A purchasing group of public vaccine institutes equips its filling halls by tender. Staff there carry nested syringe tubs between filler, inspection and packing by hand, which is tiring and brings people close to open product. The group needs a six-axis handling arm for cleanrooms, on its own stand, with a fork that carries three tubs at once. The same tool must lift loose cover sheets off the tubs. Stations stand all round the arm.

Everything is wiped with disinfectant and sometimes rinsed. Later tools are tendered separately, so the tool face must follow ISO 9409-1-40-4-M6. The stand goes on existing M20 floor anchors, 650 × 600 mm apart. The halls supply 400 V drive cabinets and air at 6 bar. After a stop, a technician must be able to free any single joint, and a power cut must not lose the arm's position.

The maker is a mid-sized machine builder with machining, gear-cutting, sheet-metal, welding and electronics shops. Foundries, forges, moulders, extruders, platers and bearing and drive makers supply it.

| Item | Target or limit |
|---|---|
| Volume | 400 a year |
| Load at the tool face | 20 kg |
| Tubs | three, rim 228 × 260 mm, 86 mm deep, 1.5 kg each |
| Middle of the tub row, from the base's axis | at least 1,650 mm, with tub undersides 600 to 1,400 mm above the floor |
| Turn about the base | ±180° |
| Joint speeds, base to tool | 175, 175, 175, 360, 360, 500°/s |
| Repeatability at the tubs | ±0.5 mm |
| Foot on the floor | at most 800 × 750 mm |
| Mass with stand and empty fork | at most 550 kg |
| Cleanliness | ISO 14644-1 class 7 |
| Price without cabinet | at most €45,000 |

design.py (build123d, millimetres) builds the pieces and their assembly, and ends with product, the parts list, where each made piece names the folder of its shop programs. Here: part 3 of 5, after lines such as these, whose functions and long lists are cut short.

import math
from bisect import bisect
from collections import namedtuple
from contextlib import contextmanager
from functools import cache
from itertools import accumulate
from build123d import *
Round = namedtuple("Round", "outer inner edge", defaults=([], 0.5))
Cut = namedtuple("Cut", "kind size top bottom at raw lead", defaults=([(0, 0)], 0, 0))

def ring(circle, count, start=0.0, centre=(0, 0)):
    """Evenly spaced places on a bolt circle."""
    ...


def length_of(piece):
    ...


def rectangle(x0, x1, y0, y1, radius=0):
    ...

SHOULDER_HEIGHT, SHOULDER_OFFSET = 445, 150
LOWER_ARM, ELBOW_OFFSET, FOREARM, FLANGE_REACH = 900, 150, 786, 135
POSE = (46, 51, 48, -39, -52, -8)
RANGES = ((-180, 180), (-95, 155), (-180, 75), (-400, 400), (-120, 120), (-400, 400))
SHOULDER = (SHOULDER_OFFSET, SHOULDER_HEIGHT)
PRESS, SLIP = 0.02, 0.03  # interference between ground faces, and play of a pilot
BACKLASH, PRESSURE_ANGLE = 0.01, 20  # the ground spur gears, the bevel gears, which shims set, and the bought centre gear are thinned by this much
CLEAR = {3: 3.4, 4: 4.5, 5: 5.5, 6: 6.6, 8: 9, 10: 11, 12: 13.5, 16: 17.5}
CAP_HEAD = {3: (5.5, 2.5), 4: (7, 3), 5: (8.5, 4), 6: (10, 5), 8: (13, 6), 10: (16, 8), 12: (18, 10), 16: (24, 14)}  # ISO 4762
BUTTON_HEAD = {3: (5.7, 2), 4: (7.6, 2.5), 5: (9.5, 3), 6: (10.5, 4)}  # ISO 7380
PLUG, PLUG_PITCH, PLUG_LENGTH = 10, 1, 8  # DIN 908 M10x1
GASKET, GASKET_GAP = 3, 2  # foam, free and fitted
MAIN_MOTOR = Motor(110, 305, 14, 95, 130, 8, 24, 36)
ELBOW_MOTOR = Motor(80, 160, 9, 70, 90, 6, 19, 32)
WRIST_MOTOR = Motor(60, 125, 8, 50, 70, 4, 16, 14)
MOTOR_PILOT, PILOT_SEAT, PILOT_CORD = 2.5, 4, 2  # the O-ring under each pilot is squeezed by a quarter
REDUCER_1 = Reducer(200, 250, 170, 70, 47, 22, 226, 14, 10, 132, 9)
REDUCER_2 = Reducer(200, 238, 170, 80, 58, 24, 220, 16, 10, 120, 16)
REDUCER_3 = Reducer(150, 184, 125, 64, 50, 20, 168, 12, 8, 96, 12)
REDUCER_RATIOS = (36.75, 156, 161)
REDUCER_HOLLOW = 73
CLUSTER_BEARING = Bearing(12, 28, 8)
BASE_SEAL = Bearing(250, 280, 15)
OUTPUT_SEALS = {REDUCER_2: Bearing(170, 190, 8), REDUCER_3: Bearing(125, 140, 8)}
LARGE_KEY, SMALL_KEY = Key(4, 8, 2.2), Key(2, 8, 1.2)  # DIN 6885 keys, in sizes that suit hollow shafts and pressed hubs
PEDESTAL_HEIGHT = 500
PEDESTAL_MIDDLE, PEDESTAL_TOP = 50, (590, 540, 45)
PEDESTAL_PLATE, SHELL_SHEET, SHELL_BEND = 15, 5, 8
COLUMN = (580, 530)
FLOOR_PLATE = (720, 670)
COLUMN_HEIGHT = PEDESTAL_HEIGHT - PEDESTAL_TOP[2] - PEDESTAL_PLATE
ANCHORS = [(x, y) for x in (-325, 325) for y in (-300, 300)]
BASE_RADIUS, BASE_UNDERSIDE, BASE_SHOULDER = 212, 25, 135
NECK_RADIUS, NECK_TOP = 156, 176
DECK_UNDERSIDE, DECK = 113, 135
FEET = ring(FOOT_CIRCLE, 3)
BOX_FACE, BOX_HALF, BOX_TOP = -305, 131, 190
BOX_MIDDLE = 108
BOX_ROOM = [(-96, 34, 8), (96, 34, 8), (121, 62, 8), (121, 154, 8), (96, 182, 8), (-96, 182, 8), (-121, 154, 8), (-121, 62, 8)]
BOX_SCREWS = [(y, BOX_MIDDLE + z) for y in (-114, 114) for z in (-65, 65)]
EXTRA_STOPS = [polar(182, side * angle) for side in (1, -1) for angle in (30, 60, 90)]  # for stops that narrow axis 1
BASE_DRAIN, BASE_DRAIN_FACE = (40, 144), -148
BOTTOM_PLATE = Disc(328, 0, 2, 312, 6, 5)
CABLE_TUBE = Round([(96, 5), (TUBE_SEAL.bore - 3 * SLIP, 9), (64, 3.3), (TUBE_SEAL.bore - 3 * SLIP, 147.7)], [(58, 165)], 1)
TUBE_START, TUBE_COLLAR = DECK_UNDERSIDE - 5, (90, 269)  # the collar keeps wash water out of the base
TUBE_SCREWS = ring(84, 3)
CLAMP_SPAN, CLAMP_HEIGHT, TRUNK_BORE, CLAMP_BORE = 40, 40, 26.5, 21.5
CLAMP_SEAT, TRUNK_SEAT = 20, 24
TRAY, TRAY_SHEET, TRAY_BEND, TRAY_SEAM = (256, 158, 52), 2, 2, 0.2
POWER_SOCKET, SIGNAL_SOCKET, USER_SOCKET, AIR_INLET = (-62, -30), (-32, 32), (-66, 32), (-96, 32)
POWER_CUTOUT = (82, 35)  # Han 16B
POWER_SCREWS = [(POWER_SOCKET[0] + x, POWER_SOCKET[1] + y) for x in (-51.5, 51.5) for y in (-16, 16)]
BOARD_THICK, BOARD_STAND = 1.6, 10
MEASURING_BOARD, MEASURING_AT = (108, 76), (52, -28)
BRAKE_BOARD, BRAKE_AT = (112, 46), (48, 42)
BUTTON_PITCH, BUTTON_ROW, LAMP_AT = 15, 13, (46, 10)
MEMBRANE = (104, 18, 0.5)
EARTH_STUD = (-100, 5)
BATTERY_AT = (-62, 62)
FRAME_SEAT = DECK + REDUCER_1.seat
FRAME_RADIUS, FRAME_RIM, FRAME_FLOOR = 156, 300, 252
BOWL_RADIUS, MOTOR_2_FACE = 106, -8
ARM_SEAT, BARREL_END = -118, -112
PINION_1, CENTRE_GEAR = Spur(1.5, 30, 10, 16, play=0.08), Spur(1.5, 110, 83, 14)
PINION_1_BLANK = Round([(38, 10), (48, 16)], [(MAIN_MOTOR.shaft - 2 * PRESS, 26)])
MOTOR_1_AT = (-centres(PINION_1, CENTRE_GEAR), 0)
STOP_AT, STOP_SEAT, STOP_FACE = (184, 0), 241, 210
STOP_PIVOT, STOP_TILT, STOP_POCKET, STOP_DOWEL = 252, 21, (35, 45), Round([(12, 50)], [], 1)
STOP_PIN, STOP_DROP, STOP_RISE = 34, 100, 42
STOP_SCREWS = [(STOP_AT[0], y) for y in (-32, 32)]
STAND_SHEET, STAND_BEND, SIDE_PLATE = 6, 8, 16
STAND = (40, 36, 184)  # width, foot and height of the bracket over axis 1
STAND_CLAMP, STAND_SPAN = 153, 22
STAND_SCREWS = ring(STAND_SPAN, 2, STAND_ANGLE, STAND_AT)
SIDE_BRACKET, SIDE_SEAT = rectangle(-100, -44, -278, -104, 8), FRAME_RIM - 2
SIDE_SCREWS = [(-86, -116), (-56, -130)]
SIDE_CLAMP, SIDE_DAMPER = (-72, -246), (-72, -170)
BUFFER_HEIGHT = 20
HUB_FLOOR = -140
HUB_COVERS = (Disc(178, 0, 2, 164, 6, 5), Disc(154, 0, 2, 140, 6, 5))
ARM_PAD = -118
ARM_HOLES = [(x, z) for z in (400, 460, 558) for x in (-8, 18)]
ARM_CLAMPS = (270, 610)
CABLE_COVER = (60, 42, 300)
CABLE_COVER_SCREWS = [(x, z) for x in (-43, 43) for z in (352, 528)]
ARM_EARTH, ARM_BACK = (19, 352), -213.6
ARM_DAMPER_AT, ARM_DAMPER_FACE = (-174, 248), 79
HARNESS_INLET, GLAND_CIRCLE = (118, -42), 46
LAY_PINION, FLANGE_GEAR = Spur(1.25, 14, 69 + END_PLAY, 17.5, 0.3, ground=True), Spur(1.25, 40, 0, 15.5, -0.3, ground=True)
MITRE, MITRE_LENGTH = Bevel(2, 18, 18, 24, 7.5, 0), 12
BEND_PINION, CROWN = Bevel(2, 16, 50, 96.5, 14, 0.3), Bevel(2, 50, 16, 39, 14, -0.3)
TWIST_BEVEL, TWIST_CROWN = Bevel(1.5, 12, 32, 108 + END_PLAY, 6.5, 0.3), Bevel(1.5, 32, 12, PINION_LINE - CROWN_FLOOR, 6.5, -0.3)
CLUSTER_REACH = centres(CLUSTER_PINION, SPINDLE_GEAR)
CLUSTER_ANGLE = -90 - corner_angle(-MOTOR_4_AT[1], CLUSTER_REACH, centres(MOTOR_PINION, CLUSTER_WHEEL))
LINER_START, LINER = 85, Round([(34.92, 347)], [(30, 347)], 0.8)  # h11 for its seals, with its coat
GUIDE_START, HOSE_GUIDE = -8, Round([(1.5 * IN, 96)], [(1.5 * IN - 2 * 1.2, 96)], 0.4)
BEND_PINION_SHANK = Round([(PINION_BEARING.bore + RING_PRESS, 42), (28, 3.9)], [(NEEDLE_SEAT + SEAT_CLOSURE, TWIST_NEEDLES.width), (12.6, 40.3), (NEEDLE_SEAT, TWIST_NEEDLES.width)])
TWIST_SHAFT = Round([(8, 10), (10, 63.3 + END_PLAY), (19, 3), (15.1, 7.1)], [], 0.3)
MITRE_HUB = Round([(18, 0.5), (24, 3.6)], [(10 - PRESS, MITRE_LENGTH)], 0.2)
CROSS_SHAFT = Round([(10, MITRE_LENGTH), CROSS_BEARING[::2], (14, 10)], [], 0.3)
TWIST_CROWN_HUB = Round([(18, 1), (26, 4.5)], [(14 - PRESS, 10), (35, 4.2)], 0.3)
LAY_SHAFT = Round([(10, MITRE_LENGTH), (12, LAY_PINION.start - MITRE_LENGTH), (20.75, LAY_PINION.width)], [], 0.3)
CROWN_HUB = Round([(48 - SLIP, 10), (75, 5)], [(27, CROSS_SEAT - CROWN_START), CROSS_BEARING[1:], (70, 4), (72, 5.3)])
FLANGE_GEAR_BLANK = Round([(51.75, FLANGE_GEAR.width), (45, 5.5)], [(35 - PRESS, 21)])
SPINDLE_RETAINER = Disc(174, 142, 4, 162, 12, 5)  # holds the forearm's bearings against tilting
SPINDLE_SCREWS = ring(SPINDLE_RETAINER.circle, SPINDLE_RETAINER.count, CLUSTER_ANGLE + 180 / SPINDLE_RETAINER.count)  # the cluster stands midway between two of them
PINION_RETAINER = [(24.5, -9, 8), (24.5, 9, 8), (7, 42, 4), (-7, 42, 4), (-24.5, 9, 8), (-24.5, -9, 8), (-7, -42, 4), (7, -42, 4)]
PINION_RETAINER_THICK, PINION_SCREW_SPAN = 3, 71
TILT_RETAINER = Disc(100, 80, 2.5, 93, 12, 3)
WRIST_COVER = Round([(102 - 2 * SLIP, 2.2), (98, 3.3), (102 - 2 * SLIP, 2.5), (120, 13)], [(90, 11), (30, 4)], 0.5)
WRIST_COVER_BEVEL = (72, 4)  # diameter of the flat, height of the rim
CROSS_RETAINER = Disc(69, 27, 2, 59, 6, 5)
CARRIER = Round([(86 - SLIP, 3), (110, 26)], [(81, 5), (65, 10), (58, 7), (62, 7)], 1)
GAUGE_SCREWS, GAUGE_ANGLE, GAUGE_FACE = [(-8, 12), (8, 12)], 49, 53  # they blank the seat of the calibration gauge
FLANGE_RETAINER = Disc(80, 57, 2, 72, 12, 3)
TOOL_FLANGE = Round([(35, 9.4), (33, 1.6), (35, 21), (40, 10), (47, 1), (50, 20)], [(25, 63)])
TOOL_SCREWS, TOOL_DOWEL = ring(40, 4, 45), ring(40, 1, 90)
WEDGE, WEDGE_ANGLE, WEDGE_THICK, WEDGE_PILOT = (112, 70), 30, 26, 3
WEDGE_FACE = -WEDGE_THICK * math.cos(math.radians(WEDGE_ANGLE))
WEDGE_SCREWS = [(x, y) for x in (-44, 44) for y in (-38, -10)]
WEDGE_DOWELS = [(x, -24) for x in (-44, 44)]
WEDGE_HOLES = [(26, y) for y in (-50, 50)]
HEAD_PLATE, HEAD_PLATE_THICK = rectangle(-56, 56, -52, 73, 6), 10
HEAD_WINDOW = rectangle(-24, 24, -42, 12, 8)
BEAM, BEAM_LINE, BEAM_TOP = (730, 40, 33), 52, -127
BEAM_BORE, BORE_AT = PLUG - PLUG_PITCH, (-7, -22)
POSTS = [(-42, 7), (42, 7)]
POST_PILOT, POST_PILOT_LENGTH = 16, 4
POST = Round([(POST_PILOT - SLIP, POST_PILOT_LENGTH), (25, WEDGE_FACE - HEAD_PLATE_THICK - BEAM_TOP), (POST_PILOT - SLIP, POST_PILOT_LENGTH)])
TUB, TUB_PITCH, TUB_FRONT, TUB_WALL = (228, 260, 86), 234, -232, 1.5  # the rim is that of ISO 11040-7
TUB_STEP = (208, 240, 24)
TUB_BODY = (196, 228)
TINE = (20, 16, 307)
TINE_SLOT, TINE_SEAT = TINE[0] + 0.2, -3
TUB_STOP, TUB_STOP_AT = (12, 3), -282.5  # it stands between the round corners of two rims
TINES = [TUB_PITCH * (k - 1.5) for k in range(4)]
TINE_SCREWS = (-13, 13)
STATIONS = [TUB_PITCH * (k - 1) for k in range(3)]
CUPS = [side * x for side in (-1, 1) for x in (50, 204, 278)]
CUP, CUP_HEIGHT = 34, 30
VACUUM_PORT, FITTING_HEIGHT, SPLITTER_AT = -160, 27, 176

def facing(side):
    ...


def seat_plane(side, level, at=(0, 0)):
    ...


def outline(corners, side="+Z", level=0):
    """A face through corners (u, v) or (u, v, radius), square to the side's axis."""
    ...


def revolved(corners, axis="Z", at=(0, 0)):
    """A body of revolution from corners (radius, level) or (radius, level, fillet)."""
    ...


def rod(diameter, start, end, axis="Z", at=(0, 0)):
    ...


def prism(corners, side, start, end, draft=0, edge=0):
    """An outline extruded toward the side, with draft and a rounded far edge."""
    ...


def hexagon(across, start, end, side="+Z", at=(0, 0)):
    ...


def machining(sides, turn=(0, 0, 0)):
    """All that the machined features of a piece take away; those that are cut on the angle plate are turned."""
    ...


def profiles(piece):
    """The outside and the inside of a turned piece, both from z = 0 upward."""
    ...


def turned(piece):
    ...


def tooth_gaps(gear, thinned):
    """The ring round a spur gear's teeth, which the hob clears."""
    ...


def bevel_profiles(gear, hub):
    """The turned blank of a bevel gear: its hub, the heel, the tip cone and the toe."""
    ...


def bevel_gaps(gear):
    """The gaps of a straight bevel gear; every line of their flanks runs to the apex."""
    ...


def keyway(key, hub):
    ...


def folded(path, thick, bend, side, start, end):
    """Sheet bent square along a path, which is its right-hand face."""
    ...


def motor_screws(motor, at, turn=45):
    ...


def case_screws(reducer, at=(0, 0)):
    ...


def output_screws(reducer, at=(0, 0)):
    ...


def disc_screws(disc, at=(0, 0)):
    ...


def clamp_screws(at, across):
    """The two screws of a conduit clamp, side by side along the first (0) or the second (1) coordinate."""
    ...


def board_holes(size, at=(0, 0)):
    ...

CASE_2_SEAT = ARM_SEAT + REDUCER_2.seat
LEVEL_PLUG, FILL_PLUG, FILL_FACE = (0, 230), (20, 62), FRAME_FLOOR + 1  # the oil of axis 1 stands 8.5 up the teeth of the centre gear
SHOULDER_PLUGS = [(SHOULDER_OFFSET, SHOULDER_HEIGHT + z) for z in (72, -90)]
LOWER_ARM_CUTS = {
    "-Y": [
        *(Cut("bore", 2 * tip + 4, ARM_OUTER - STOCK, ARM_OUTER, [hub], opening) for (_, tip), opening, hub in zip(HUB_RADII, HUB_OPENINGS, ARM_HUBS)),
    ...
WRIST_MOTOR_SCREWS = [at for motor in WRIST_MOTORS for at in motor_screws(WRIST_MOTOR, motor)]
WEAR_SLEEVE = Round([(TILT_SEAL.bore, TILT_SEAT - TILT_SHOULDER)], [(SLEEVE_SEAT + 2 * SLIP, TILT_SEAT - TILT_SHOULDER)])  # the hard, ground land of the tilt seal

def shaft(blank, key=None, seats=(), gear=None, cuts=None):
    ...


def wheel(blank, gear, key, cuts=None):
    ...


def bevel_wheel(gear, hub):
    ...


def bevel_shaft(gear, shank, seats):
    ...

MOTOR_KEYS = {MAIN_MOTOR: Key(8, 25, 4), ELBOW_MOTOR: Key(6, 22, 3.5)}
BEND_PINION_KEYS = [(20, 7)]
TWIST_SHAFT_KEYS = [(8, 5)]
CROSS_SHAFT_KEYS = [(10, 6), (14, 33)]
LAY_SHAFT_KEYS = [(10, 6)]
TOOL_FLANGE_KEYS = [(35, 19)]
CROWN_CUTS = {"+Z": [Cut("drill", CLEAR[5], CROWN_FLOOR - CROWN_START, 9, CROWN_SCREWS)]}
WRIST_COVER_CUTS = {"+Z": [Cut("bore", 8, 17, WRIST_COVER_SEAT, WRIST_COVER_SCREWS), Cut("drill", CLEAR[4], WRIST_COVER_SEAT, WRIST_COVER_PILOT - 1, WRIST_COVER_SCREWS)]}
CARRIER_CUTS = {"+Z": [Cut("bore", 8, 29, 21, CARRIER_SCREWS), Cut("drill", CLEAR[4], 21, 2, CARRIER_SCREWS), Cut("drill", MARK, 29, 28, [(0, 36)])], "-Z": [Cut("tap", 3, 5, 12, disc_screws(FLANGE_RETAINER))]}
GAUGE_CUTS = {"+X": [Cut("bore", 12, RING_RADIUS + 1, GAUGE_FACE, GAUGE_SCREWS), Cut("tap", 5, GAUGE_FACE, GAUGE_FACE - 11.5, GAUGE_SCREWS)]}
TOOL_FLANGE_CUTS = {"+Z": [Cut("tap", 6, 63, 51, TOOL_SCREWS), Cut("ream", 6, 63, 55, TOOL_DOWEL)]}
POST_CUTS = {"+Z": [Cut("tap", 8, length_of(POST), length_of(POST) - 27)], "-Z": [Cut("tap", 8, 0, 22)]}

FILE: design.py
def make_bend_pinion():
    return bevel_shaft(BEND_PINION, BEND_PINION_SHANK, BEND_PINION_KEYS)


def make_crown_gear():
    with BuildPart() as crown:
        add(turned(bevel_profiles(CROWN, CROWN_HUB)))
        add(machining(CROWN_CUTS), mode=Mode.SUBTRACT)
        add(bevel_gaps(CROWN), mode=Mode.SUBTRACT)
    return crown.part


def make_mitre_gear():
    return bevel_wheel(MITRE, MITRE_HUB)


def make_twist_crown():
    return bevel_wheel(TWIST_CROWN, TWIST_CROWN_HUB)

def make_twist_shaft():
    return bevel_shaft(TWIST_BEVEL, TWIST_SHAFT, TWIST_SHAFT_KEYS)


def make_cross_shaft():
    return shaft(CROSS_SHAFT, SMALL_KEY, CROSS_SHAFT_KEYS)


def make_lay_shaft():
    return shaft(LAY_SHAFT, SMALL_KEY, LAY_SHAFT_KEYS, LAY_PINION)


def make_flange_gear():
    return wheel(FLANGE_GEAR_BLANK, FLANGE_GEAR, LARGE_KEY)


def make_wear_sleeve():
    return shaft(WEAR_SLEEVE)


def make_hose_liner():
    return shaft(LINER)


def make_hose_guide():
    return shaft(HOSE_GUIDE)


def wrist_cover_profiles():
    outside, inside = profiles(WRIST_COVER)
    (diameter, thick), top = WRIST_COVER.outer[-1], length_of(WRIST_COVER)
    return [*outside[:-2], (diameter / 2, top - thick + WRIST_COVER_BEVEL[1]), (WRIST_COVER_BEVEL[0] / 2, top)], inside


def make_wrist_cover():
    return shaft(wrist_cover_profiles(), cuts=WRIST_COVER_CUTS)


def make_flange_carrier():
    with BuildPart() as carrier:
        add(turned(CARRIER))
        add(machining(CARRIER_CUTS) + machining(GAUGE_CUTS, (0, 0, GAUGE_ANGLE)), mode=Mode.SUBTRACT)
    return carrier.part


def make_tool_flange():
    return shaft(TOOL_FLANGE, LARGE_KEY, TOOL_FLANGE_KEYS, cuts=TOOL_FLANGE_CUTS)


# ================================================================ Sheet and plate
def plate(corners, thick, holes=(), windows=(), cuts=None):
    """A flat piece; its outline is a list of corners or a diameter, and holes are (diameter, places)."""
    with BuildPart() as part:
        with BuildSketch():
            if isinstance(corners, list):
                add(outline(corners))
            else:
                Circle(corners / 2)
            for window in windows:
                add(outline(window), mode=Mode.SUBTRACT)
            for diameter, places in holes:
                with Locations(*places):
                    Circle(diameter / 2, mode=Mode.SUBTRACT)
        extrude(amount=thick)
        if cuts:
            add(machining(cuts), mode=Mode.SUBTRACT)
    return part.part


def centred(width, height, radius=0, at=(0, 0)):
    return rectangle(at[0] - width / 2, at[0] + width / 2, at[1] - height / 2, at[1] + height / 2, radius)


def disc_holes(disc):
    return [(CLEAR[disc.screw], disc_screws(disc))] + [(disc.bore, [(0, 0)])] * bool(disc.bore)


def round_plate(disc):
    return plate(disc.outside, disc.thick, disc_holes(disc))


def make_bottom_plate():
    return round_plate(BOTTOM_PLATE)


def make_shoulder_cover():
    return round_plate(HUB_COVERS[0])


def make_elbow_cover():
    return round_plate(HUB_COVERS[1])


def make_spindle_retainer():
    # The notch in its rim lets the cluster's bearing into its seat
    size = CLUSTER_BEARING.outside + 2
    notch = [(*tuple(Vector(x, y).rotate(Axis.Z, CLUSTER_ANGLE))[:2], r) for x, y, r in centred(size, size, 3, (CLUSTER_REACH, 0))]
    holes = [(CLEAR[SPINDLE_RETAINER.screw], SPINDLE_SCREWS), (SPINDLE_RETAINER.bore, [(0, 0)])]
    return plate(SPINDLE_RETAINER.outside, SPINDLE_RETAINER.thick, holes, [notch])


def make_tilt_retainer():
    return round_plate(TILT_RETAINER)


def make_flange_retainer():
    return round_plate(FLANGE_RETAINER)


def make_cross_retainer():
    return round_plate(CROSS_RETAINER)


def make_pinion_retainer():
    return plate(PINION_RETAINER, PINION_RETAINER_THICK, [(41, [(0, 0)]), (CLEAR[5], ring(PINION_SCREW_SPAN, 2, 90))])


PEDESTAL_FEET = [(x - PEDESTAL_MIDDLE, y) for x, y in FEET]
PEDESTAL_TOP_CUTS = {"+Z": [Cut("bore", 22, PEDESTAL_TOP[2], PEDESTAL_TOP[2] - 10, PEDESTAL_FEET[1:], lead=0.5)]}
LIFTING_HOLES = ring(240, 4, 45, (-30, 0))  # for eye bolts, and for clamping on the mill
PEDESTAL_TOP_JIG = {"+Z": [Cut("tap", 16, PEDESTAL_TOP[2], -5, PEDESTAL_FEET), Cut("tap", 10, PEDESTAL_TOP[2], PEDESTAL_TOP[2] - 20, LIFTING_HOLES)]}
PEDESTAL_TOP_PILOTS = {"-Z": [Cut("drill", 8.5, 0, PEDESTAL_TOP[2] + 1, LIFTING_HOLES)]}
PEDESTAL_OUTLINE = centred(*PEDESTAL_TOP[:2], 10)
FLOOR_HOLES = [(22, ANCHORS)]
SHELL_PATH = [(0, -COLUMN[1] / 2), (COLUMN[0] / 2, -COLUMN[1] / 2), (COLUMN[0] / 2, COLUMN[1] / 2), (0, COLUMN[1] / 2)]


def make_floor_plate():
    return plate(centred(*FLOOR_PLATE, 20), PEDESTAL_PLATE, FLOOR_HOLES)


def make_column_shell():
    with BuildPart() as shell:
        add(folded(SHELL_PATH, SHELL_SHEET, SHELL_BEND, "+Z", 0, COLUMN_HEIGHT))
    return shell.part


def make_pedestal_top():
    return plate(PEDESTAL_OUTLINE, PEDESTAL_TOP[2], cuts=PEDESTAL_TOP_PILOTS | {"+Z": PEDESTAL_TOP_CUTS["+Z"] + PEDESTAL_TOP_JIG["+Z"]})


STOP_KEEPER, STOP_KEEPER_THICK = centred(36, 14, 3), 3
STOP_BOOT, STOP_BOOT_THICK = centred(45, 80, 6), 2  # closes the pocket and rights the pin
STOP_KEEPER_HOLES = [(CLEAR[6], [(0, 0)])]
SIDE_BRACKET_CUTS = {"+Z": [Cut("drill", CLEAR[6], SIDE_PLATE, -1, SIDE_SCREWS), Cut("tap", 6, SIDE_PLATE, -2, clamp_screws(SIDE_CLAMP, 1)), Cut("tap", 8, SIDE_PLATE, -3, [SIDE_DAMPER])]}
STAND_BACK = -CLAMP_HEIGHT / 2 - STAND_SHEET
STAND_PATH = [(STAND_BACK, STAND[2]), (STAND_BACK, 0), (STAND_BACK + STAND[1], 0)]
STAND_CUTS = {
    "-Z": [Cut("drill", CLEAR[6], 0, STAND_SHEET + 1, ring(STAND_SPAN, 2))],
    "-Y": [Cut("tap", 6, STAND_BACK, STAND_BACK + STAND_SHEET + 2, clamp_screws((0, STAND_CLAMP), 1))],
}
CABLE_COVER_PATH = [(-52, 0), (-CABLE_COVER[0] / 2, 0), (-CABLE_COVER[0] / 2, CABLE_COVER[1]), (CABLE_COVER[0] / 2, CABLE_COVER[1]), (CABLE_COVER[0] / 2, 0), (52, 0)]
CABLE_COVER_MIDDLE = sum(ARM_CLAMPS) / 2
CABLE_COVER_CUTS = {"-Y": [Cut("drill", CLEAR[5], 0, TRAY_SHEET + 1, [(x, z - CABLE_COVER_MIDDLE) for x, z in CABLE_COVER_SCREWS])]}


def make_stop_keeper():
    return plate(STOP_KEEPER, STOP_KEEPER_THICK, STOP_KEEPER_HOLES)


def make_stop_boot():
    return plate(STOP_BOOT, STOP_BOOT_THICK, [(STOP_PIN - 2, [(0, 0)]), (CLEAR[6], [(0, y) for _, y in STOP_SCREWS])])


def make_side_bracket():
    return plate(SIDE_BRACKET, SIDE_PLATE, cuts=SIDE_BRACKET_CUTS)


def make_harness_stand():
    with BuildPart() as stand:
        add(folded(STAND_PATH, STAND_SHEET, STAND_BEND, "+X", -STAND[0] / 2, STAND[0] / 2))
        add(machining(STAND_CUTS), mode=Mode.SUBTRACT)
    return stand.part


def make_cable_cover():
    with BuildPart() as cover:
        add(folded(CABLE_COVER_PATH, TRAY_SHEET, TRAY_BEND, "+Z", -CABLE_COVER[2] / 2, CABLE_COVER[2] / 2))
        add(machining(CABLE_COVER_CUTS), mode=Mode.SUBTRACT)
    return cover.part


TRAY_SCREWS = [(y, z - BOX_MIDDLE) for y, z in BOX_SCREWS]
BOARD_POSTS = board_holes(MEASURING_BOARD, MEASURING_AT) + board_holes(BRAKE_BOARD, BRAKE_AT)
BUTTONS = [(BUTTON_PITCH * (k - 2.5), BUTTON_ROW) for k in range(6)]
SIGNAL_SCREWS = ring(28, 4, 45, SIGNAL_SOCKET)
BATTERY_SCREWS = ring(56, 2, 0, BATTERY_AT)
TRAY_HOLES = [
    (CLEAR[6], TRAY_SCREWS),
    (4.2, BOARD_POSTS + SIGNAL_SCREWS),
    (5.4, POWER_SCREWS),
    (4, [EARTH_STUD, (BRAKE_AT[0] + LAMP_AT[0], BRAKE_AT[1] + LAMP_AT[1])]),
    (9, [(BRAKE_AT[0] + x, BRAKE_AT[1] + y) for x, y in BUTTONS]),
    (20.4, [SIGNAL_SOCKET]),
    (16.4, [USER_SOCKET, AIR_INLET]),
    (CLEAR[3], BATTERY_SCREWS),
]
TRAY_WINDOW = centred(*POWER_CUTOUT, 2, POWER_SOCKET)
TRAY_CORNER = TRAY_SHEET + TRAY_BEND + 1
TRAY_EAR = TRAY_CORNER - TRAY_SHEET - TRAY_SEAM
BOX_GASKET = centred(TRAY[0] + 1, TRAY[1] + 1, 4)
BOX_GASKET_WINDOW = [(y, z - BOX_MIDDLE, r) for y, z, r in BOX_ROOM]
BOX_GASKET_HOLES = [(12, TRAY_SCREWS)]
RIM_GASKET = [(-32, -192), (140, -192, 9), (140, 48), (124, 48), (124, 64), (48, 64), (48, 52), (32, 52), (32, 64), (-6, 64, 9), (-32, 38), (-32, 30), (-10, 46), (122, 44), (132, 34), (132, -184), (-32, -184)]
SIDE_GASKET = [(123, 38), (-55, -120, 9), (-64, -162, 9), (-9, -211, 9), (123, -192), (123, -186), (-7, -206), (-58, -160), (-50, -123), (123, 30)]


def make_connection_box():
    # The seams and reliefs at the corners are drawn open, and are filled with seam sealer under the coat
    (width, height, depth), corner = TRAY, TRAY_CORNER
    with BuildPart() as box:
        for side, half, run in (("+Y", width / 2, height / 2 - corner), ("+X", height / 2, width / 2 - corner)):
            add(folded([(-half, depth), (-half, 0), (half, 0), (half, depth)], TRAY_SHEET, TRAY_BEND, side, -run, run))
            add([prism(rectangle(x, x + TRAY_SHEET, corner, depth), side, -run - TRAY_EAR, run + TRAY_EAR) for x in (-half, half - TRAY_SHEET)])
        with BuildSketch():
            add(outline(TRAY_WINDOW))
            for diameter, places in TRAY_HOLES:
                with Locations(*places):
                    Circle(diameter / 2)
        extrude(amount=TRAY_SHEET, mode=Mode.SUBTRACT)
    return box.part


def make_button_membrane():
    return plate(centred(*MEMBRANE[:2], 3), MEMBRANE[2])


def make_box_gasket():
    return plate(BOX_GASKET, GASKET, BOX_GASKET_HOLES, [BOX_GASKET_WINDOW])


def make_rim_gasket():
    return plate(RIM_GASKET, GASKET)


def make_side_gasket():
    return plate(SIDE_GASKET, GASKET)


def make_measuring_board():
    return plate(centred(*MEASURING_BOARD), BOARD_THICK, [(3.2, board_holes(MEASURING_BOARD))])


def make_brake_board():
    return plate(centred(*BRAKE_BOARD), BOARD_THICK, [(3.2, board_holes(BRAKE_BOARD))])


# ================================================================ Gripper
WEDGE_FRONT = WEDGE_THICK + WEDGE[1] / 2 * math.tan(math.radians(WEDGE_ANGLE))
WEDGE_CUTS = {
    "-X": [Cut("bore", 50, -WEDGE_PILOT, 0, lead=0.5), Cut("drill", 19, 0, 40), Cut("drill", CLEAR[6], 0, 8, TOOL_SCREWS), Cut("ream", 6, 0, 9, TOOL_DOWEL)],
    "+X": [Cut("bore", 11, WEDGE_FRONT + 1, 6, TOOL_SCREWS)],
}
WEDGE_SLANT_CUTS = {"+X": [Cut("face", 0, -WEDGE_FACE + 37, -WEDGE_FACE), Cut("tap", 6, -WEDGE_FACE, -WEDGE_FACE - 12, [(x, -y) for x, y in WEDGE_SCREWS]), Cut("ream", 6, -WEDGE_FACE, -WEDGE_FACE - 8, [(x, -y) for x, y in WEDGE_DOWELS])]}
WEDGE_JIG = {"+Z": [Cut("tap", 4, WEDGE[1] / 2, WEDGE[1] / 2 - 6, WEDGE_HOLES)]}
HEAD_POSTS = [(x, BEAM_LINE + y) for x, y in POSTS]
HEAD_PLATE_CUTS = {
    "-Z": [
        Cut("bore", POST_PILOT, 0, POST_PILOT_LENGTH + 0.5, HEAD_POSTS, lead=0.3),
        Cut("drill", CLEAR[8], POST_PILOT_LENGTH, HEAD_PLATE_THICK + 0.5, HEAD_POSTS),
        Cut("drill", CLEAR[6], 0, HEAD_PLATE_THICK + 0.5, WEDGE_SCREWS),
        Cut("ream", 6, 0, HEAD_PLATE_THICK + 0.5, WEDGE_DOWELS),
    ],
}
BEAM_SECTION = rectangle(-BEAM[1] / 2, BEAM[1] / 2, -BEAM[2], 0)
TINE_HOLES = [(x, y) for x in TINES for y in TINE_SCREWS]
SENSORS = [(x, -9) for x in STATIONS]
SENSOR_SCREWS = [at for sensor in SENSORS for at in ring(20, 2, 0, sensor)]
SPLITTER_SCREWS = ring(66, 2, 0, (SPLITTER_AT, 8))
BEAM_CUTS = {
    "+Z": [
        Cut("pad", (TINE_SLOT, BEAM[1] + 14), 0, TINE_SEAT, [(x, 0) for x in TINES]),
        Cut("bore", POST_PILOT, 0, -POST_PILOT_LENGTH - 0.5, POSTS, lead=0.3),
        Cut("drill", CLEAR[8], 0, -BEAM[2] - 1, POSTS),
        Cut("tap", 6, TINE_SEAT, TINE_SEAT - 11, TINE_HOLES),
        Cut("tap", 4, 0, -9, SENSOR_SCREWS + SPLITTER_SCREWS),
        Cut("port", PLUG, 0, BORE_AT[1] - 2, [(VACUUM_PORT, BORE_AT[0])]),
    ],
    "-Z": [Cut("port", PLUG, -BEAM[2], -BEAM[2] + 13, [(x, BORE_AT[0]) for x in CUPS])],
}
BEAM_END_CUTS = {side: [Cut("port", PLUG, way * BEAM[0] / 2, way * (BEAM[0] / 2 - 10), [BORE_AT])] for side, way in (("+X", 1), ("-X", -1))}
TINE_CUTS = {"+Z": [Cut("drill", CLEAR[6], TINE[1], -1, [(0, y) for y in TINE_SCREWS]), Cut("tap", 5, TINE[1], TINE[1] - 8, [(0, TUB_STOP_AT)])]}


def wedge_block():
    return prism(centred(*WEDGE), "+X", -WEDGE_PILOT, round(WEDGE_FRONT + 1))


def make_wedge():
    with BuildPart() as wedge:
        add(wedge_block())
        add(machining(WEDGE_SLANT_CUTS, (0, WEDGE_ANGLE, 0)), mode=Mode.SUBTRACT)
        add(machining(WEDGE_CUTS) + machining(WEDGE_JIG), mode=Mode.SUBTRACT)
    return wedge.part


def make_head_plate():
    return plate(HEAD_PLATE, HEAD_PLATE_THICK, [], [HEAD_WINDOW], HEAD_PLATE_CUTS)


def make_post():
    return shaft(POST, cuts=POST_CUTS)


def make_beam():
    """An extrusion whose bore leads the vacuum to the cups."""
    with BuildPart() as beam:
        add(prism(BEAM_SECTION, "+X", -BEAM[0] / 2, BEAM[0] / 2))
        add(rod(BEAM_BORE, -BEAM[0] / 2, BEAM[0] / 2, "X", BORE_AT), mode=Mode.SUBTRACT)
        add(machining(BEAM_CUTS) + machining(BEAM_END_CUTS), mode=Mode.SUBTRACT)
    return beam.part


def make_tine():
    return plate(rectangle(-TINE[0] / 2, TINE[0] / 2, BEAM[1] / 2 - TINE[2], BEAM[1] / 2), TINE[1], cuts=TINE_CUTS)


def make_tub_stop():
    return plate(*TUB_STOP, [(CLEAR[5], [(0, 0)])])


def tub_body(inset):
    (_, _, height), (step_width, step_length, step) = TUB, TUB_STEP
    with BuildPart() as body:
        add(prism(centred(step_width - 2 * inset, step_length - 2 * inset, 16 - inset), "-Z", TUB_WALL, inset - step, 3))
        add(prism(centred(TUB_BODY[0] - 2 * inset, TUB_BODY[1] - 2 * inset, 22 - inset), "-Z", inset - step, inset + TUB_WALL - height, 5, 9 - inset))
    return body.part


def make_tub():
    with BuildPart() as tub:
        add(prism(centred(*TUB[:2], 12), "+Z", 0, TUB_WALL))
        add(tub_body(0))
        add(tub_body(TUB_WALL), mode=Mode.SUBTRACT)
    return tub.part


# ================================================================ Bought units
def motor_stations(motor):
    """z of the ends of the rotor's core, the brake and the resolver, from the front."""
    return [-round(motor.length * share) for share in (0.12, 0.56, 0.62, 0.76, 0.8, 0.88)]


def fluted_square(size, corner):
    """A motor's section: a square whose corners are hollowed for the screws."""
    half = size / 2
    quarter = [(half, half - corner, 2), (half - corner, half - corner, corner * 0.45), (half - corner, half, 2)]
    return [(*tuple(Vector(x, y).rotate(Axis.Z, 90 * k))[:2], r) for k in range(4) for x, y, r in quarter]


def motor_sockets(motor):
    """Mouths of the power and the resolver socket, which open toward +x."""
    if motor == WRIST_MOTOR:
        return [(-4, y, -motor.length - 7) for y in (-9, 10)]
    if motor == ELBOW_MOTOR:
        return [(motor.size / 2 + 4, y, 14 - motor.length) for y in (-9, 10)]
    return [(motor.size / 2 + 4, y, 30 - motor.length) for y in (-18, 18)]


def stator(motor):
    size, (core_front, core_back, brake_front, brake_back, resolver_front, resolver_back) = motor.size, motor_stations(motor)
    corner = size / 2 - motor.circle / 2 * math.sqrt(0.5) + CAP_HEAD[motor.screw][0] / 2 + 1
    x, _, z = motor_sockets(motor)[0]
    with BuildPart() as case:
        add(prism(centred(size, size, size / 7), "-Z", 0, -motor.flange))
        add(prism(fluted_square(size, corner), "-Z", -motor.flange, brake_front + 2))
        add(prism(fluted_square(size - 2, corner - 1), "-Z", brake_front + 2, brake_front + 0.5))
        add(prism(fluted_square(size, corner), "-Z", brake_front + 0.5, brake_back))
        add(prism(fluted_square(size - 2, corner - 1), "-Z", brake_back, -motor.length, edge=1.5))
        add(turned(Round([(motor.spigot - SLIP, MOTOR_PILOT)], [], 0)))
        with Locations((x - 7, 0, z)):
            Box(14, size * 0.6, 14 if motor == WRIST_MOTOR else size * 0.26)
        nose, rooms = motor.shaft / 2 + 0.1, [(0.25 * size + 0.5, core_front + 0.5, core_back - 0.5), (0.36 * size, brake_front, brake_back), (0.26 * size, resolver_front, resolver_back)]
        steps = [point for r, front, back in rooms for point in ((nose, front), (r, front), (r, back), (nose, back))]
        add(revolved([(0, MOTOR_PILOT), (nose, MOTOR_PILOT), *steps, (nose, resolver_back - 1), (0, resolver_back - 1)]), mode=Mode.SUBTRACT)
        add([rod(CLEAR[motor.screw], 0, -motor.flange, "Z", at) for at in motor_screws(motor, (0, 0))], mode=Mode.SUBTRACT)
    return case.part


def rotor(motor):
    core_front, core_back, *_, end = motor_stations(motor)
    r = motor.shaft / 2
    with BuildPart() as part:
        add(revolved([(0, motor.nose), (r - 0.5, motor.nose), (r, motor.nose - 0.5), (r, core_front), (motor.size / 4, core_front), (motor.size / 4, core_back), (r, core_back), (r, end), (0, end)]))
        if key := MOTOR_KEYS.get(motor):
            add(prism(rectangle(0, r - key.depth + key.width, -key.width / 2, key.width / 2), "+Z", motor.nose - 1 - key.length, motor.nose - 1))
        else:
            add(rod(10, motor.nose - 19, motor.nose), mode=Mode.SUBTRACT)
    return part.part


def sleeve(outside, bore, start, end):
    with BuildPart() as part:
        with BuildSketch(Plane.XY.offset(start)):
            Circle(outside / 2)
            Circle(bore / 2, mode=Mode.SUBTRACT)
        extrude(amount=end - start)
    return part.part


def brake(motor):
    return sleeve(0.72 * motor.size, motor.shaft + 0.4, *motor_stations(motor)[2:4])


def resolver(motor):
    return sleeve(0.52 * motor.size, motor.shaft + 0.4, *motor_stations(motor)[4:])


def reducer_case(reducer):
    r = reducer
    steps = [(r.body - SLIP, r.seat - r.thick - 4), (r.flange, r.thick), (r.body - SLIP, 5), (r.body - 5, 4), (r.body - SLIP, r.length - r.seat - 9)]
    seal = OUTPUT_SEALS.get(r)
    mouth = [seal[1:], (r.output + 0.2, 10 - seal.width)] if seal else [(r.output + 0.2, 10)]
    with BuildPart() as case:
        add(Pos(0, 0, 4) * turned(Round(steps, [*mouth, (r.output + 12.2, r.length - 24), (r.output + 0.2, 10)])))
        add([rod(CLEAR[r.screw], r.seat - r.thick, r.seat, "Z", at) for at in case_screws(r)], mode=Mode.SUBTRACT)
    return case.part


def reducer_carrier(reducer, screw, hollow):
    r = reducer
    with BuildPart() as carrier:
        add(turned(Round([(r.output - SLIP, 14.1), (r.output + 12, r.length - 24.2), (r.output - SLIP, 10.1)], hollow)))
        add([rod(screw, 0, 22, "Z", at) for at in output_screws(r)], mode=Mode.SUBTRACT)
    return carrier.part


def reducer_input(motor, diameter, motor_face):
    with BuildPart() as part:
        add(rod(diameter, 20, motor_face - 8))
        add(rod(motor.shaft, motor_face - motor.nose - 1, motor_face), mode=Mode.SUBTRACT)
        add(Pos(0, 0, motor_face - motor.nose) * keyway(MOTOR_KEYS[motor], Round([], [(motor.shaft, 0)])), mode=Mode.SUBTRACT)
    return part.part


def make_centre_gear():
    gear = CENTRE_GEAR
    with BuildPart() as part:
        add(Pos(0, 0, 50) * turned(Round([(102, 8), (96, gear.start - 58), (gear.module * (gear.teeth + 2), gear.width)], [(REDUCER_HOLLOW, gear.start + gear.width - 50)])))
        add(tooth_gaps(gear, BACKLASH), mode=Mode.SUBTRACT)
    return part.part


def race(bearing):
    return bearing.bore + 0.32 * (bearing.outside - bearing.bore)


def inner_ring(bearing):
    return shaft(Round([(race(bearing), bearing.width)], [(bearing.bore, bearing.width)], 0.3))


def outer_ring(bearing):
    with BuildPart() as part:
        add(turned(Round([(bearing.outside, bearing.width)], [(bearing.outside + bearing.bore - race(bearing), bearing.width)], 0.3)))
        add(sleeve(bearing.outside - 1, race(bearing) + 0.04, 0.3, bearing.width - 0.3))
    return part.part


def lip_seal(seal):
    # Rim and lip are drawn as fitted, without their oversize
    r, rim, width = seal.bore / 2, seal.outside / 2, seal.width
    with BuildPart() as part:
        add(revolved([(r + 0.5, width), (rim, width), (rim, 0), (rim - 1.5, 0), (rim - 1.5, width - 2), (r + 2, width - 2), (r + 2, 1), (r, 1), (r, 2.5)]))
    return part.part


def v_ring(reducer):
    r = reducer.body / 2
    with BuildPart() as part:
        add(revolved([(r - 0.7, 6), (r + 6, 2.4), (r + 7, 2.4), (r + 3, 7), (r + 6, 7), (r + 5, 12), (r - 0.7, 12)]))
    return part.part


def o_ring(bore, cord):
    with BuildPart() as part:
        Torus((bore + cord) / 2, cord / 2)
    return part.part


def end_cap(bore):
    return shaft(Round([(bore + 0.3, 7)], [(bore - 4, 5)], 0.3))


def bush(size):
    # Drawn as pressed in, without its oversize
    return sleeve(size.outside, size.bore, 0, size.width)


def circlip(groove, outside, thick):
    with BuildPart() as part:
        add(sleeve(outside, groove, 0, thick))
        add(prism(rectangle(0, outside, -3, 3), "+Z", 0, thick), mode=Mode.SUBTRACT)
    return part.part


def parallel_key(key):
    with BuildPart() as part:
        with BuildSketch(Plane.YZ):
            SlotOverall(key.length, key.width, rotation=90)
        extrude(amount=key.width)
    return part.part


def shank(size, length):
    tip = min(0.12 * size, 0.6)
    return [(size / 2, 0), (size / 2, tip - length), (size / 2 - tip, -length), (0, -length)]


def cap_screw(size, length):
    head, socket = CAP_HEAD[size]
    with BuildPart() as screw:
        add(revolved([(0, size), (head / 2 - size / 10, size), (head / 2, 0.9 * size), (head / 2, 0), *shank(size, length)]))
        add(hexagon(socket, 0.45 * size, size), mode=Mode.SUBTRACT)
    return screw.part


def button_screw(size, length):
    (head, socket), height = BUTTON_HEAD[size], 0.55 * size
    with BuildPart() as screw:
        add(revolved([(0, height), (0.26 * head, height), (0.45 * head, 0.45 * height, 0.3 * head), (head / 2, 0.15 * height), (head / 2, 0), *shank(size, length)]))
        add(hexagon(socket, 0.35 * height, height), mode=Mode.SUBTRACT)
    return screw.part


def make_foot_bolt():
    with BuildPart() as bolt:
        add(revolved([(0, 0), *shank(16, 80)]))
        add(hexagon(24, 0, 10))
    return bolt.part


def make_set_screw():
    with BuildPart() as screw:
        add(revolved([(0, 0), *shank(8, 8)]))
        add(hexagon(4, -3, 0), mode=Mode.SUBTRACT)
    return screw.part


def hexagon_nut(size, across, height):
    with BuildPart() as nut:
        add(hexagon(across, 0, height))
        add(rod(size, 0, height), mode=Mode.SUBTRACT)
    return nut.part


def clinch_nut(size, body, height, neck):
    with BuildPart() as nut:
        add(sleeve(body, size, 0, height))
        add(sleeve(neck, size, -0.9, 0))
    return nut.part


def make_plug():
    with BuildPart() as plug:
        add(revolved([(0, 3), (6.5, 3), (7, 2.5), (7, 0), *shank(PLUG, PLUG_LENGTH)]))
        add(hexagon(5, -2, 3), mode=Mode.SUBTRACT)
    return plug.part


def make_hole_plug():
    with BuildPart() as plug:
        add(revolved([(0, 1.5), (6, 1.5), (6, 0), *shank(9.4, 7)]))
    return plug.part


def make_spacer_stud():
    with BuildPart() as stud:
        add(revolved([(0, 0), *shank(6, 10)]))
        add(hexagon(10, 0, TRAY[2]))
        add(rod(6, TRAY[2] - 14, TRAY[2]), mode=Mode.SUBTRACT)
    return stud.part


def clamp_body(bore, holes):
    with BuildPart() as clamp:
        add(prism([(-28, 0), (28, 0), (28, CLAMP_HEIGHT, 4), (-28, CLAMP_HEIGHT, 4)], "+X", -12, 12))
        add(rod(bore, -12, 12, "X", (0, CLAMP_HEIGHT / 2)), mode=Mode.SUBTRACT)
        add(machining({"+Z": [Cut("bore", *hole, clamp_screws((0, 0), 1)) for hole in holes]}), mode=Mode.SUBTRACT)
    return clamp.part


def harness_clamp(bore, seat):
    return clamp_body(bore, [(11, CLAMP_HEIGHT, seat), (CLEAR[6], seat, 0)])


def make_base_clamp():
    return clamp_body(TRUNK_BORE, [(6, 16, 0)])


CLIP_EYE = (-15, 11)


def make_hose_clip():
    with BuildPart() as clip:
        add(prism([(-26, 0), (7, 0), (7, 6, 1), (-5, 6), (-5, 22, 8), (-26, 22, 8)], "+X", -8, 8))
        add(rod(13.5, -8, 8, "X", CLIP_EYE), mode=Mode.SUBTRACT)
        add(rod(CLEAR[5], 0, 6), mode=Mode.SUBTRACT)
    return clip.part


def bushing(head, high, neck, deep, bore):
    """A gland, grommet or panel union: a head on z = 0 and a neck through the wall."""
    with BuildPart() as part:
        add(revolved([(bore / 2, high), (head / 2, high, 1), (head / 2, 0), (neck / 2, 0), (neck / 2, -deep), (bore / 2, -deep)]))
    return part.part


def make_tube_cap():
    r, brim = CABLE_TUBE.inner[0][0] / 2 + 0.2, TUBE_COLLAR[0] / 2 + 1
    with BuildPart() as cap:
        add(revolved([(TRUNK_BORE / 2 + 1, 4), (r, 4), (brim, 2), (brim, 0), (r, 0), (r, -8), (r - 3, -8), (r - 3, 2), (TRUNK_BORE / 2 + 1, 2)]))
    return cap.part


def make_harness_gland():
    with BuildPart() as gland:
        add(bushing(36, 16, 31.8, 8, CLAMP_BORE))
        add(plate(58, 4, [(CLAMP_BORE, [(0, 0)]), (CLEAR[4], ring(GLAND_CIRCLE, 2, 90))]))
    return gland.part


def block(size, radius, screw, places, seat):
    """A housing that is screwed down through counterbored holes."""
    with BuildPart() as part:
        add(prism(centred(*size[:2], radius), "+Z", 0, size[2], edge=radius / 3))
        add(machining({"+Z": [Cut("bore", CAP_HEAD[screw][0] + 1, size[2], seat, places), Cut("bore", CLEAR[screw], seat, 0, places)]}), mode=Mode.SUBTRACT)
    return part.part


def make_shoulder_damper():
    with BuildPart() as damper:
        add(revolved([(0, BUFFER_HEIGHT), (16, BUFFER_HEIGHT, 5), (20, 0), *shank(8, 10)]))
    return damper.part


def make_power_socket():
    with BuildPart() as socket:
        add(prism(centred(113, 43, 4), "-Z", 0, -4))
        add(prism(centred(93, 43, 4), "-Z", -4, -28))
        add(prism(centred(POWER_CUTOUT[0] - 1, POWER_CUTOUT[1] - 1, 2), "+Z", 0, 12))
        add(prism(centred(84, 34, 2), "-Z", -14, -28), mode=Mode.SUBTRACT)
        add([rod(CLEAR[4], -4, 0, "Z", (x - POWER_SOCKET[0], y - POWER_SOCKET[1])) for x, y in POWER_SCREWS], mode=Mode.SUBTRACT)
    return socket.part


def make_signal_socket():
    with BuildPart() as socket:
        add(prism(centred(27, 27, 3), "-Z", 0, -3))
        add(revolved([(0, 10), (10, 10), (10, -6), (11, -6), (11, -22), (9, -22), (9, -8), (0, -8)]))
        add([rod(CLEAR[3], -3, 0, "Z", at) for at in ring(28, 4, 45)], mode=Mode.SUBTRACT)
    return socket.part


def make_battery():
    with BuildPart() as battery:
        add(prism(centred(64, 20, 3), "+Z", 0, 18, edge=2))
        add([rod(3, 0, 8, "Z", at) for at in ring(56, 2)], mode=Mode.SUBTRACT)
    return battery.part

def make_elbow_fitting():
    with BuildPart() as fitting:
        add(revolved([(0, FITTING_HEIGHT + 8), (7.5, FITTING_HEIGHT + 8, 1), (7.5, 0), *shank(PLUG, PLUG_LENGTH)]))
        add(rod(13, 0, 22, "X", (0, FITTING_HEIGHT)))
        add([rod(6, -PLUG_LENGTH, FITTING_HEIGHT + 4), rod(5.5, 0, 22, "X", (0, FITTING_HEIGHT))], mode=Mode.SUBTRACT)
    return fitting.part


def make_suction_cup():
    r, top = CUP / 2, CUP_HEIGHT
    with BuildPart() as cup:
        add(revolved([(2, -6), (5, -6), (5, 0), (8, 0), (8, 9), (r - 2, 14), (9, 20), (r, top - 1), (r, top), (r - 1.5, top), (6.5, 20), (r - 5, 14), (2, 11)]))
    return cup.part


# ================================================================ Where the links stand
BASE = Pos(0, 0, PEDESTAL_HEIGHT) * Rot(0, 0, 180)
PEDESTAL = BASE * Pos(PEDESTAL_MIDDLE, 0, 0)
FRAME = BASE * Rot(0, 0, POSE[0])
ARM = FRAME * Pos(SHOULDER_OFFSET, 0, SHOULDER_HEIGHT) * Rot(0, POSE[1], 0)
HOUSING = ARM * Pos(0, 0, LOWER_ARM) * Rot(0, POSE[2], 0) * Pos(0, 0, ELBOW_OFFSET)
TUBE = HOUSING * Rot(POSE[3], 0, 0)
WRIST = TUBE * Pos(FOREARM, 0, 0)
TILT = WRIST * Rot(0, POSE[4], 0)
FLANGE = TILT * Pos(FLANGE_REACH, 0, 0) * Rot(POSE[5], 0, 0)
GRIPPER = FLANGE * Rot(0, WEDGE_ANGLE - 90, 0) * Rot(0, 0, 90)
PANEL = BASE * seat_plane("+X", BOX_FACE - GASKET_GAP - TRAY[2], (0, BOX_MIDDLE)).location


# ================================================================ Fitting: each copy with its place, body, joins and step of assembly
# Cap screws are of class 12.9, coated with zinc flake, and every screw has medium threadlocker. The flat joints of the oil rooms have flange sealant.
# There are five oil rooms, each with a fill and a drain plug: one for each reducer, the gear case up to the wall of the drum, and the wrist. The forearm between these two is dry.
# The gear case is vented and takes 2.2 of its 2.6 litres, so that its rear gears dip when the forearm points down; the wrist takes 0.5 of 0.6.
Fitted = namedtuple("Fitted", "piece body place")
COPIES, JOINS, JOINTS, COUPLES, LOOPS, MOTORS, BENCHES = {}, [], [], [], [], {}, [[]]


def on(frame, side, level, at=(0, 0), turn=0):
    """A place on a link, with its z axis toward the side."""
    return frame * seat_plane(side, level, at).location * Rot(0, 0, turn)


def flipped(place, z):
    return place * Pos(0, 0, z) * Rot(180, 0, 0)


def where(frame, *point):
    return [round(v, 4) for v in (frame * Pos(*point)).position]


def toward(frame, way):
    return [round(v, 7) for v in (frame * Pos(facing(way) if isinstance(way, str) else Vector(way))).position - frame.position]


def new(piece, body, *places):
    first = sum(copy.piece == piece for copy in COPIES.values()) + 1
    names = [f"{piece}-{first + k}" for k in range(len(places))]
    COPIES.update({name: Fitted(piece, body, place) for name, place in zip(names, places)})
    return names


def put(names, frame=None, way="+Z", travel=60):
    BENCHES[-1].append({"put": names} | ({"from": toward(frame, way), "travel": travel} if frame and any("put" in step for step in BENCHES[-1]) else {}))
    return names[0]


def put_along(names, frame, *moves):
    """Copies whose way has corners; the moves run from their place outward."""
    BENCHES[-1].append({"put": names, "path": [toward(frame, move) for move in moves]})
    return names[0]


def fit(piece, body, place, way="+Z", travel=60, **joins):
    """One copy, which comes along an axis of its own."""
    name = put(new(piece, body, place), place, way, travel)
    JOINS.extend([name, other, kind] for kind, other in joins.items())
    return name


@contextmanager
def bench(group, frame, way, travel):
    """What is built aside, and then put on as one."""
    BENCHES.append([])
    yield
    steps = BENCHES.pop()
    BENCHES[-1].append({"group": group, "steps": steps})
    put(["@" + group], frame, way, travel)


def screws(piece, body, frame, side, level, places, travel=60):
    return put(new(piece, body, *(on(frame, side, level, at) for at in places)), frame, side, travel)


def pressed(piece, body, frame, side, level, places, seat, way):
    names = new(piece, body, *(on(frame, side, level, at) for at in places))
    JOINS.extend([name, seat, "press"] for name in names)
    put(names, frame, way)


def dowels(body, frame, side, level, places, seat):
    names = new("Dowel", body, *(on(frame, side, level, at) * Pos(0, 0, -8) for at in places))
    JOINS.extend([name, seat, "press"] for name in names)
    put(names, frame, side, 30)


def bearing(kind, place, turning, standing, journal, seat, way="+Z", travel=120):
    rings = new(f"{kind} inner ring", turning, place) + new(f"{kind} outer ring", standing, place)
    JOINS.extend([[rings[0], journal, "press"], [rings[1], seat, "press"]])  # k5 journals and M6 seats, drawn at their nominal sizes and without the preload shims
    put(rings, place, way, travel)


def key(piece, size, body, place, seat, way, travel=120, more=()):
    diameter, z = seat
    put_along(new(piece, body, place * Pos(diameter / 2 - size.depth, 0, z)), place, (size.depth + 0.3, 0, 0), facing(way) * travel, *more)


def hinge(name, carrier, body, place, way="+Z", **more):
    JOINTS.append({"name": name, "type": "hinge", "on": carrier, "moves": body, "at": where(place, 0, 0, 0), "axis": toward(place, way)} | more)


def axis(number, carrier, body, place):
    held = {"after": {f"axis {other}": 0 for other in range(1, 7) if other != number}} if number > 3 else {}
    hinge(f"axis {number}", carrier, body, place, range=[limit - POSE[number - 1] for limit in RANGES[number - 1]], **held)


def in_mesh(place, gear, mate_place, mate):
    """The place turned about its own axis until its gear's gaps meet the teeth of the mate."""
    angles, ways = [], []
    for own, other in ((place, mate_place), (mate_place, place)):
        seen = (own.inverse() * other).position
        angles.append(math.degrees(math.atan2(seen.Y, seen.X)))
        ways.append(Vector(toward(own, (-seen.Y, seen.X, 0))))
    lag = math.copysign(1, ways[0].dot(ways[1])) * (angles[1] * mate.teeth / 360 % 1)
    return place * Rot(0, 0, (angles[0] - (0.5 + lag) * 360 / gear.teeth) % (360 / gear.teeth))


def couple(follower, driver, ratio, between, **more):
    COUPLES.append({"follows": follower, "drive": driver, "ratio": ratio, "between": between} | more)


def seal_ring(piece, body, place):
    BENCHES[-1].append({"put": new(piece, body, place), "in_place": "opened"})  # stretched over its spigot


def pilot_ring(kind, body, motor_place, travel):
    fit(f"{kind} O-ring", body, motor_place * Pos(0, 0, (MOTOR_PILOT + PILOT_SEAT) / 2), "-Z", travel)


def motor(number, kind, body, place, travel=80):
    spinning = f"rotor {number}"
    parts = [new(f"{kind} {part}", spinning if part == "rotor" else body, place)[0] for part in ("stator", "rotor", "brake", "resolver")]
    put(parts, place, "-Z", travel)
    hinge(spinning, body, spinning, place * Pos(0, 0, -5))
    MOTORS[number] = (*parts[:2], place)
    return parts[1]


def geared_motor(number, kind, body, place, gear, gear_place, travel):
    """A motor that takes its reducer's input gear on the bench, and goes in and out with it."""
    with bench(f"motor {number}", place, "-Z", travel):
        spinning = motor(number, kind, body, place)
        fit(gear, f"rotor {number}", gear_place, "-Z", press=spinning)  # keyed and shrunk on warm, so that no force passes the motor's bearings; drawn at its nominal size


def reducer(kind, size, place, case, carrier, centre_gear=None, travel=120):
    with bench(kind, place, "-Z", travel):
        put(new(f"{kind} case", case, place) + new(f"{kind} carrier", *carrier) + (new(f"{kind} input", *centre_gear) if centre_gear else []))
        seal_ring("Elbow O-ring" if size == REDUCER_3 else "Main O-ring", case, place * Pos(0, 0, size.seat + 7))
        if size != REDUCER_1:
            fit(kind.replace("reducer", "end cap"), carrier[0], flipped(carrier[1], 7), press=f"{kind} carrier-1")
            fit(kind.replace("reducer", "seal"), case, flipped(place, 4 + OUTPUT_SEALS[size].width), press=f"{kind} case-1")


def fit_pedestal():
    floor = PEDESTAL * Pos(0, 0, -PEDESTAL_HEIGHT)
    plate_name = fit("Floor plate", "base", floor)
    shells = [fit("Column shell", "base", floor * Pos(0, 0, PEDESTAL_PLATE) * Rot(0, 0, turn), weld=plate_name) for turn in (0, 180)]  # TIG
    top = fit("Pedestal top", "base", PEDESTAL * Pos(0, 0, -PEDESTAL_TOP[2]), weld=shells[0])
    JOINS.extend([[*shells, "weld"], [top, shells[1], "weld"]])
    screws("Guide sleeve", "base", BASE, "+Z", -10, FEET[1:])


def fit_axis_1():
    motor_place = on(FRAME, "-Z", FRAME_FLOOR, MOTOR_1_AT, 180)
    pinion_place = motor_place * Pos(0, 0, MAIN_MOTOR.nose - length_of(PINION_1_BLANK) - 1)
    base = fit("Base", "base", BASE)
    fit("Base seal", "base", on(BASE, "+Z", NECK_TOP - BASE_SEAL.width), press=base)
    screws("Blanking plug", "base", BASE, "+Z", BASE_SHOULDER, EXTRA_STOPS)
    pressed("Hole plug", "base", BASE, "-Z", BASE_UNDERSIDE, EXTRA_STOPS, base, "-Z")
    with bench("frame", BASE, "+Z", 120):
        frame = fit("Frame", "frame", FRAME)
        fit("Tube seal", "frame", on(FRAME, "+Z", 236), "-Z", 120, press=frame)
        fit_stop_pin()
        deck = on(FRAME, "+Z", DECK)
        reducer("Base reducer", REDUCER_1, deck, "frame", ("base", on(BASE, "+Z", DECK)), ("centre gear", in_mesh(deck, CENTRE_GEAR, pinion_place, PINION_1)))
        screws("Cap screw M10x40", "frame", FRAME, "-Z", FRAME_SEAT - REDUCER_1.thick, case_screws(REDUCER_1))
    screws("Cap screw M12x40", "base", BASE, "-Z", DECK_UNDERSIDE, output_screws(REDUCER_1), 170)
    with bench("cable tube", BASE, "-Z", 280):
        fit("Cable tube", "base", on(BASE, "+Z", TUBE_START))
        seal_ring("Tube O-ring", "base", on(BASE, "+Z", DECK_UNDERSIDE + 10.65))
    screws("Cap screw M4x12", "base", BASE, "-Z", TUBE_START, TUBE_SCREWS, 140)
    fit("Tube cap", "base", on(BASE, "+Z", TUBE_START + length_of(CABLE_TUBE)), travel=14, press="Cable tube-1")
    put_along(BENCHES[-1].pop()["put"], FRAME, (0, 0, 14), (-70, 0, 0), (0, 0, 360))
    fit("Harness stand", "frame", STAND_PLACE, travel=360)
    screws("Cap screw M6x16", "frame", FRAME, "+Z", FRAME_FLOOR + STAND_SHEET, STAND_SCREWS, 300)
    fit_clamp("frame", TRUNK_CLAMP_PLACE, "Trunk clamp", TRUNK_SEAT)
    pilot_ring("Main motor", "frame", motor_place, 360)
    with bench("motor 1", FRAME, "+Z", 360):
        spinning = motor(1, "Main motor", "frame", motor_place)
        pinion = fit("Turning pinion", "rotor 1", pinion_place, press=spinning)  # keyed and shrunk on warm, so that no force passes the motor's bearings
    screws("Cap screw M8x30", "frame", FRAME, "+Z", FRAME_FLOOR + MAIN_MOTOR.flange, motor_screws(MAIN_MOTOR, MOTOR_1_AT), 360)
    screws("Oil plug", "base", BASE, "-Y", BASE_DRAIN_FACE, [BASE_DRAIN])
    screws("Oil plug", "frame", FRAME, "-Y", 2 - FRAME_RADIUS, [LEVEL_PLUG])
    screws("Oil plug", "frame", FRAME, "+Z", FILL_FACE, [FILL_PLUG], 360)
    axis(1, "base", "frame", on(BASE, "+Z", DECK + 35))
    hinge("centre gear", "frame", "centre gear", on(FRAME, "+Z", DECK + 60))
    couple("centre gear", "axis 1", REDUCER_RATIOS[0], ["Base reducer input-1", "Base reducer carrier-1"], unit=True)
    couple("rotor 1", "centre gear", CENTRE_GEAR.teeth / PINION_1.teeth, [pinion, "Base reducer input-1"])


def fit_stop_pin():
    pivot, keepers = on(FRAME, "+Z", STOP_PIVOT, STOP_AT), STOP_SEAT - STOP_BOOT_THICK
    fit("Stop pin", "stop pin", pivot * Pos(0, 0, -STOP_DROP), "-Z", 120)
    fit("Stop dowel", "frame", on(FRAME, "-X", STOP_FACE, (0, STOP_PIVOT)), "-Z", 140, press="Frame-1")
    fit("Stop boot", "frame", on(FRAME, "-Z", STOP_SEAT, STOP_AT), travel=120)
    screws("Stop keeper", "frame", FRAME, "-Z", keepers, STOP_SCREWS, 120)
    screws("Cap screw M6x16", "frame", FRAME, "-Z", keepers - STOP_KEEPER_THICK, STOP_SCREWS, 120)
    hinge("stop pin", "frame", "stop pin", pivot, "+X", range=[-STOP_TILT, STOP_TILT])


def fit_axis_2():
    place, motor_place = on(FRAME, "+Y", ARM_SEAT, SHOULDER), on(FRAME, "-Y", MOTOR_2_FACE, SHOULDER, 180)
    reducer("Shoulder reducer", REDUCER_2, place, "frame", ("lower arm", on(ARM, "+Y", ARM_SEAT)), travel=180)
    screws("Cap screw M10x40", "frame", FRAME, "-Y", CASE_2_SEAT - REDUCER_2.thick, case_screws(REDUCER_2, SHOULDER), 120)
    fit("Shoulder V-ring", "frame", place, "-Z", press="Shoulder reducer case-1")  # stretched on
    pilot_ring("Main motor", "frame", motor_place, 240)
    geared_motor(2, "Main motor", "frame", motor_place, "Shoulder reducer input", place * Rot(0, 0, 180), 300)
    screws("Cap screw M8x30", "frame", FRAME, "+Y", MOTOR_2_FACE + MAIN_MOTOR.flange, motor_screws(MAIN_MOTOR, SHOULDER), 360)
    screws("Oil plug", "frame", FRAME, "+Y", MOTOR_2_FACE, SHOULDER_PLUGS, 360)
    fit("Lower arm", "lower arm", ARM, "-Y", 200)
    pressed("Hole plug", "lower arm", ARM, "-Y", ARM_BACK, ARM_HOLES, "Lower arm-1", "-Y")
    screws("Set screw M8x8", "lower arm", ARM, "+Y", ARM_PAD - 4, ARM_HOLES)  # they seal the accessory holes until these are used
    screws("Cap screw M10x40", "lower arm", ARM, "-Y", HUB_FLOOR, output_screws(REDUCER_2), 140)
    fit("Elbow damper", "lower arm", on(ARM, "+X", ARM_DAMPER_FACE, ARM_DAMPER_AT))
    screws("Cap screw M8x16", "lower arm", ARM, "+X", ARM_DAMPER_FACE + 4, [ARM_DAMPER_AT])
    axis(2, "frame", "lower arm", place * Pos(0, 0, 40))
    couple("rotor 2", "axis 2", REDUCER_RATIOS[1], ["Shoulder reducer input-1", "Shoulder reducer carrier-1"], unit=True)
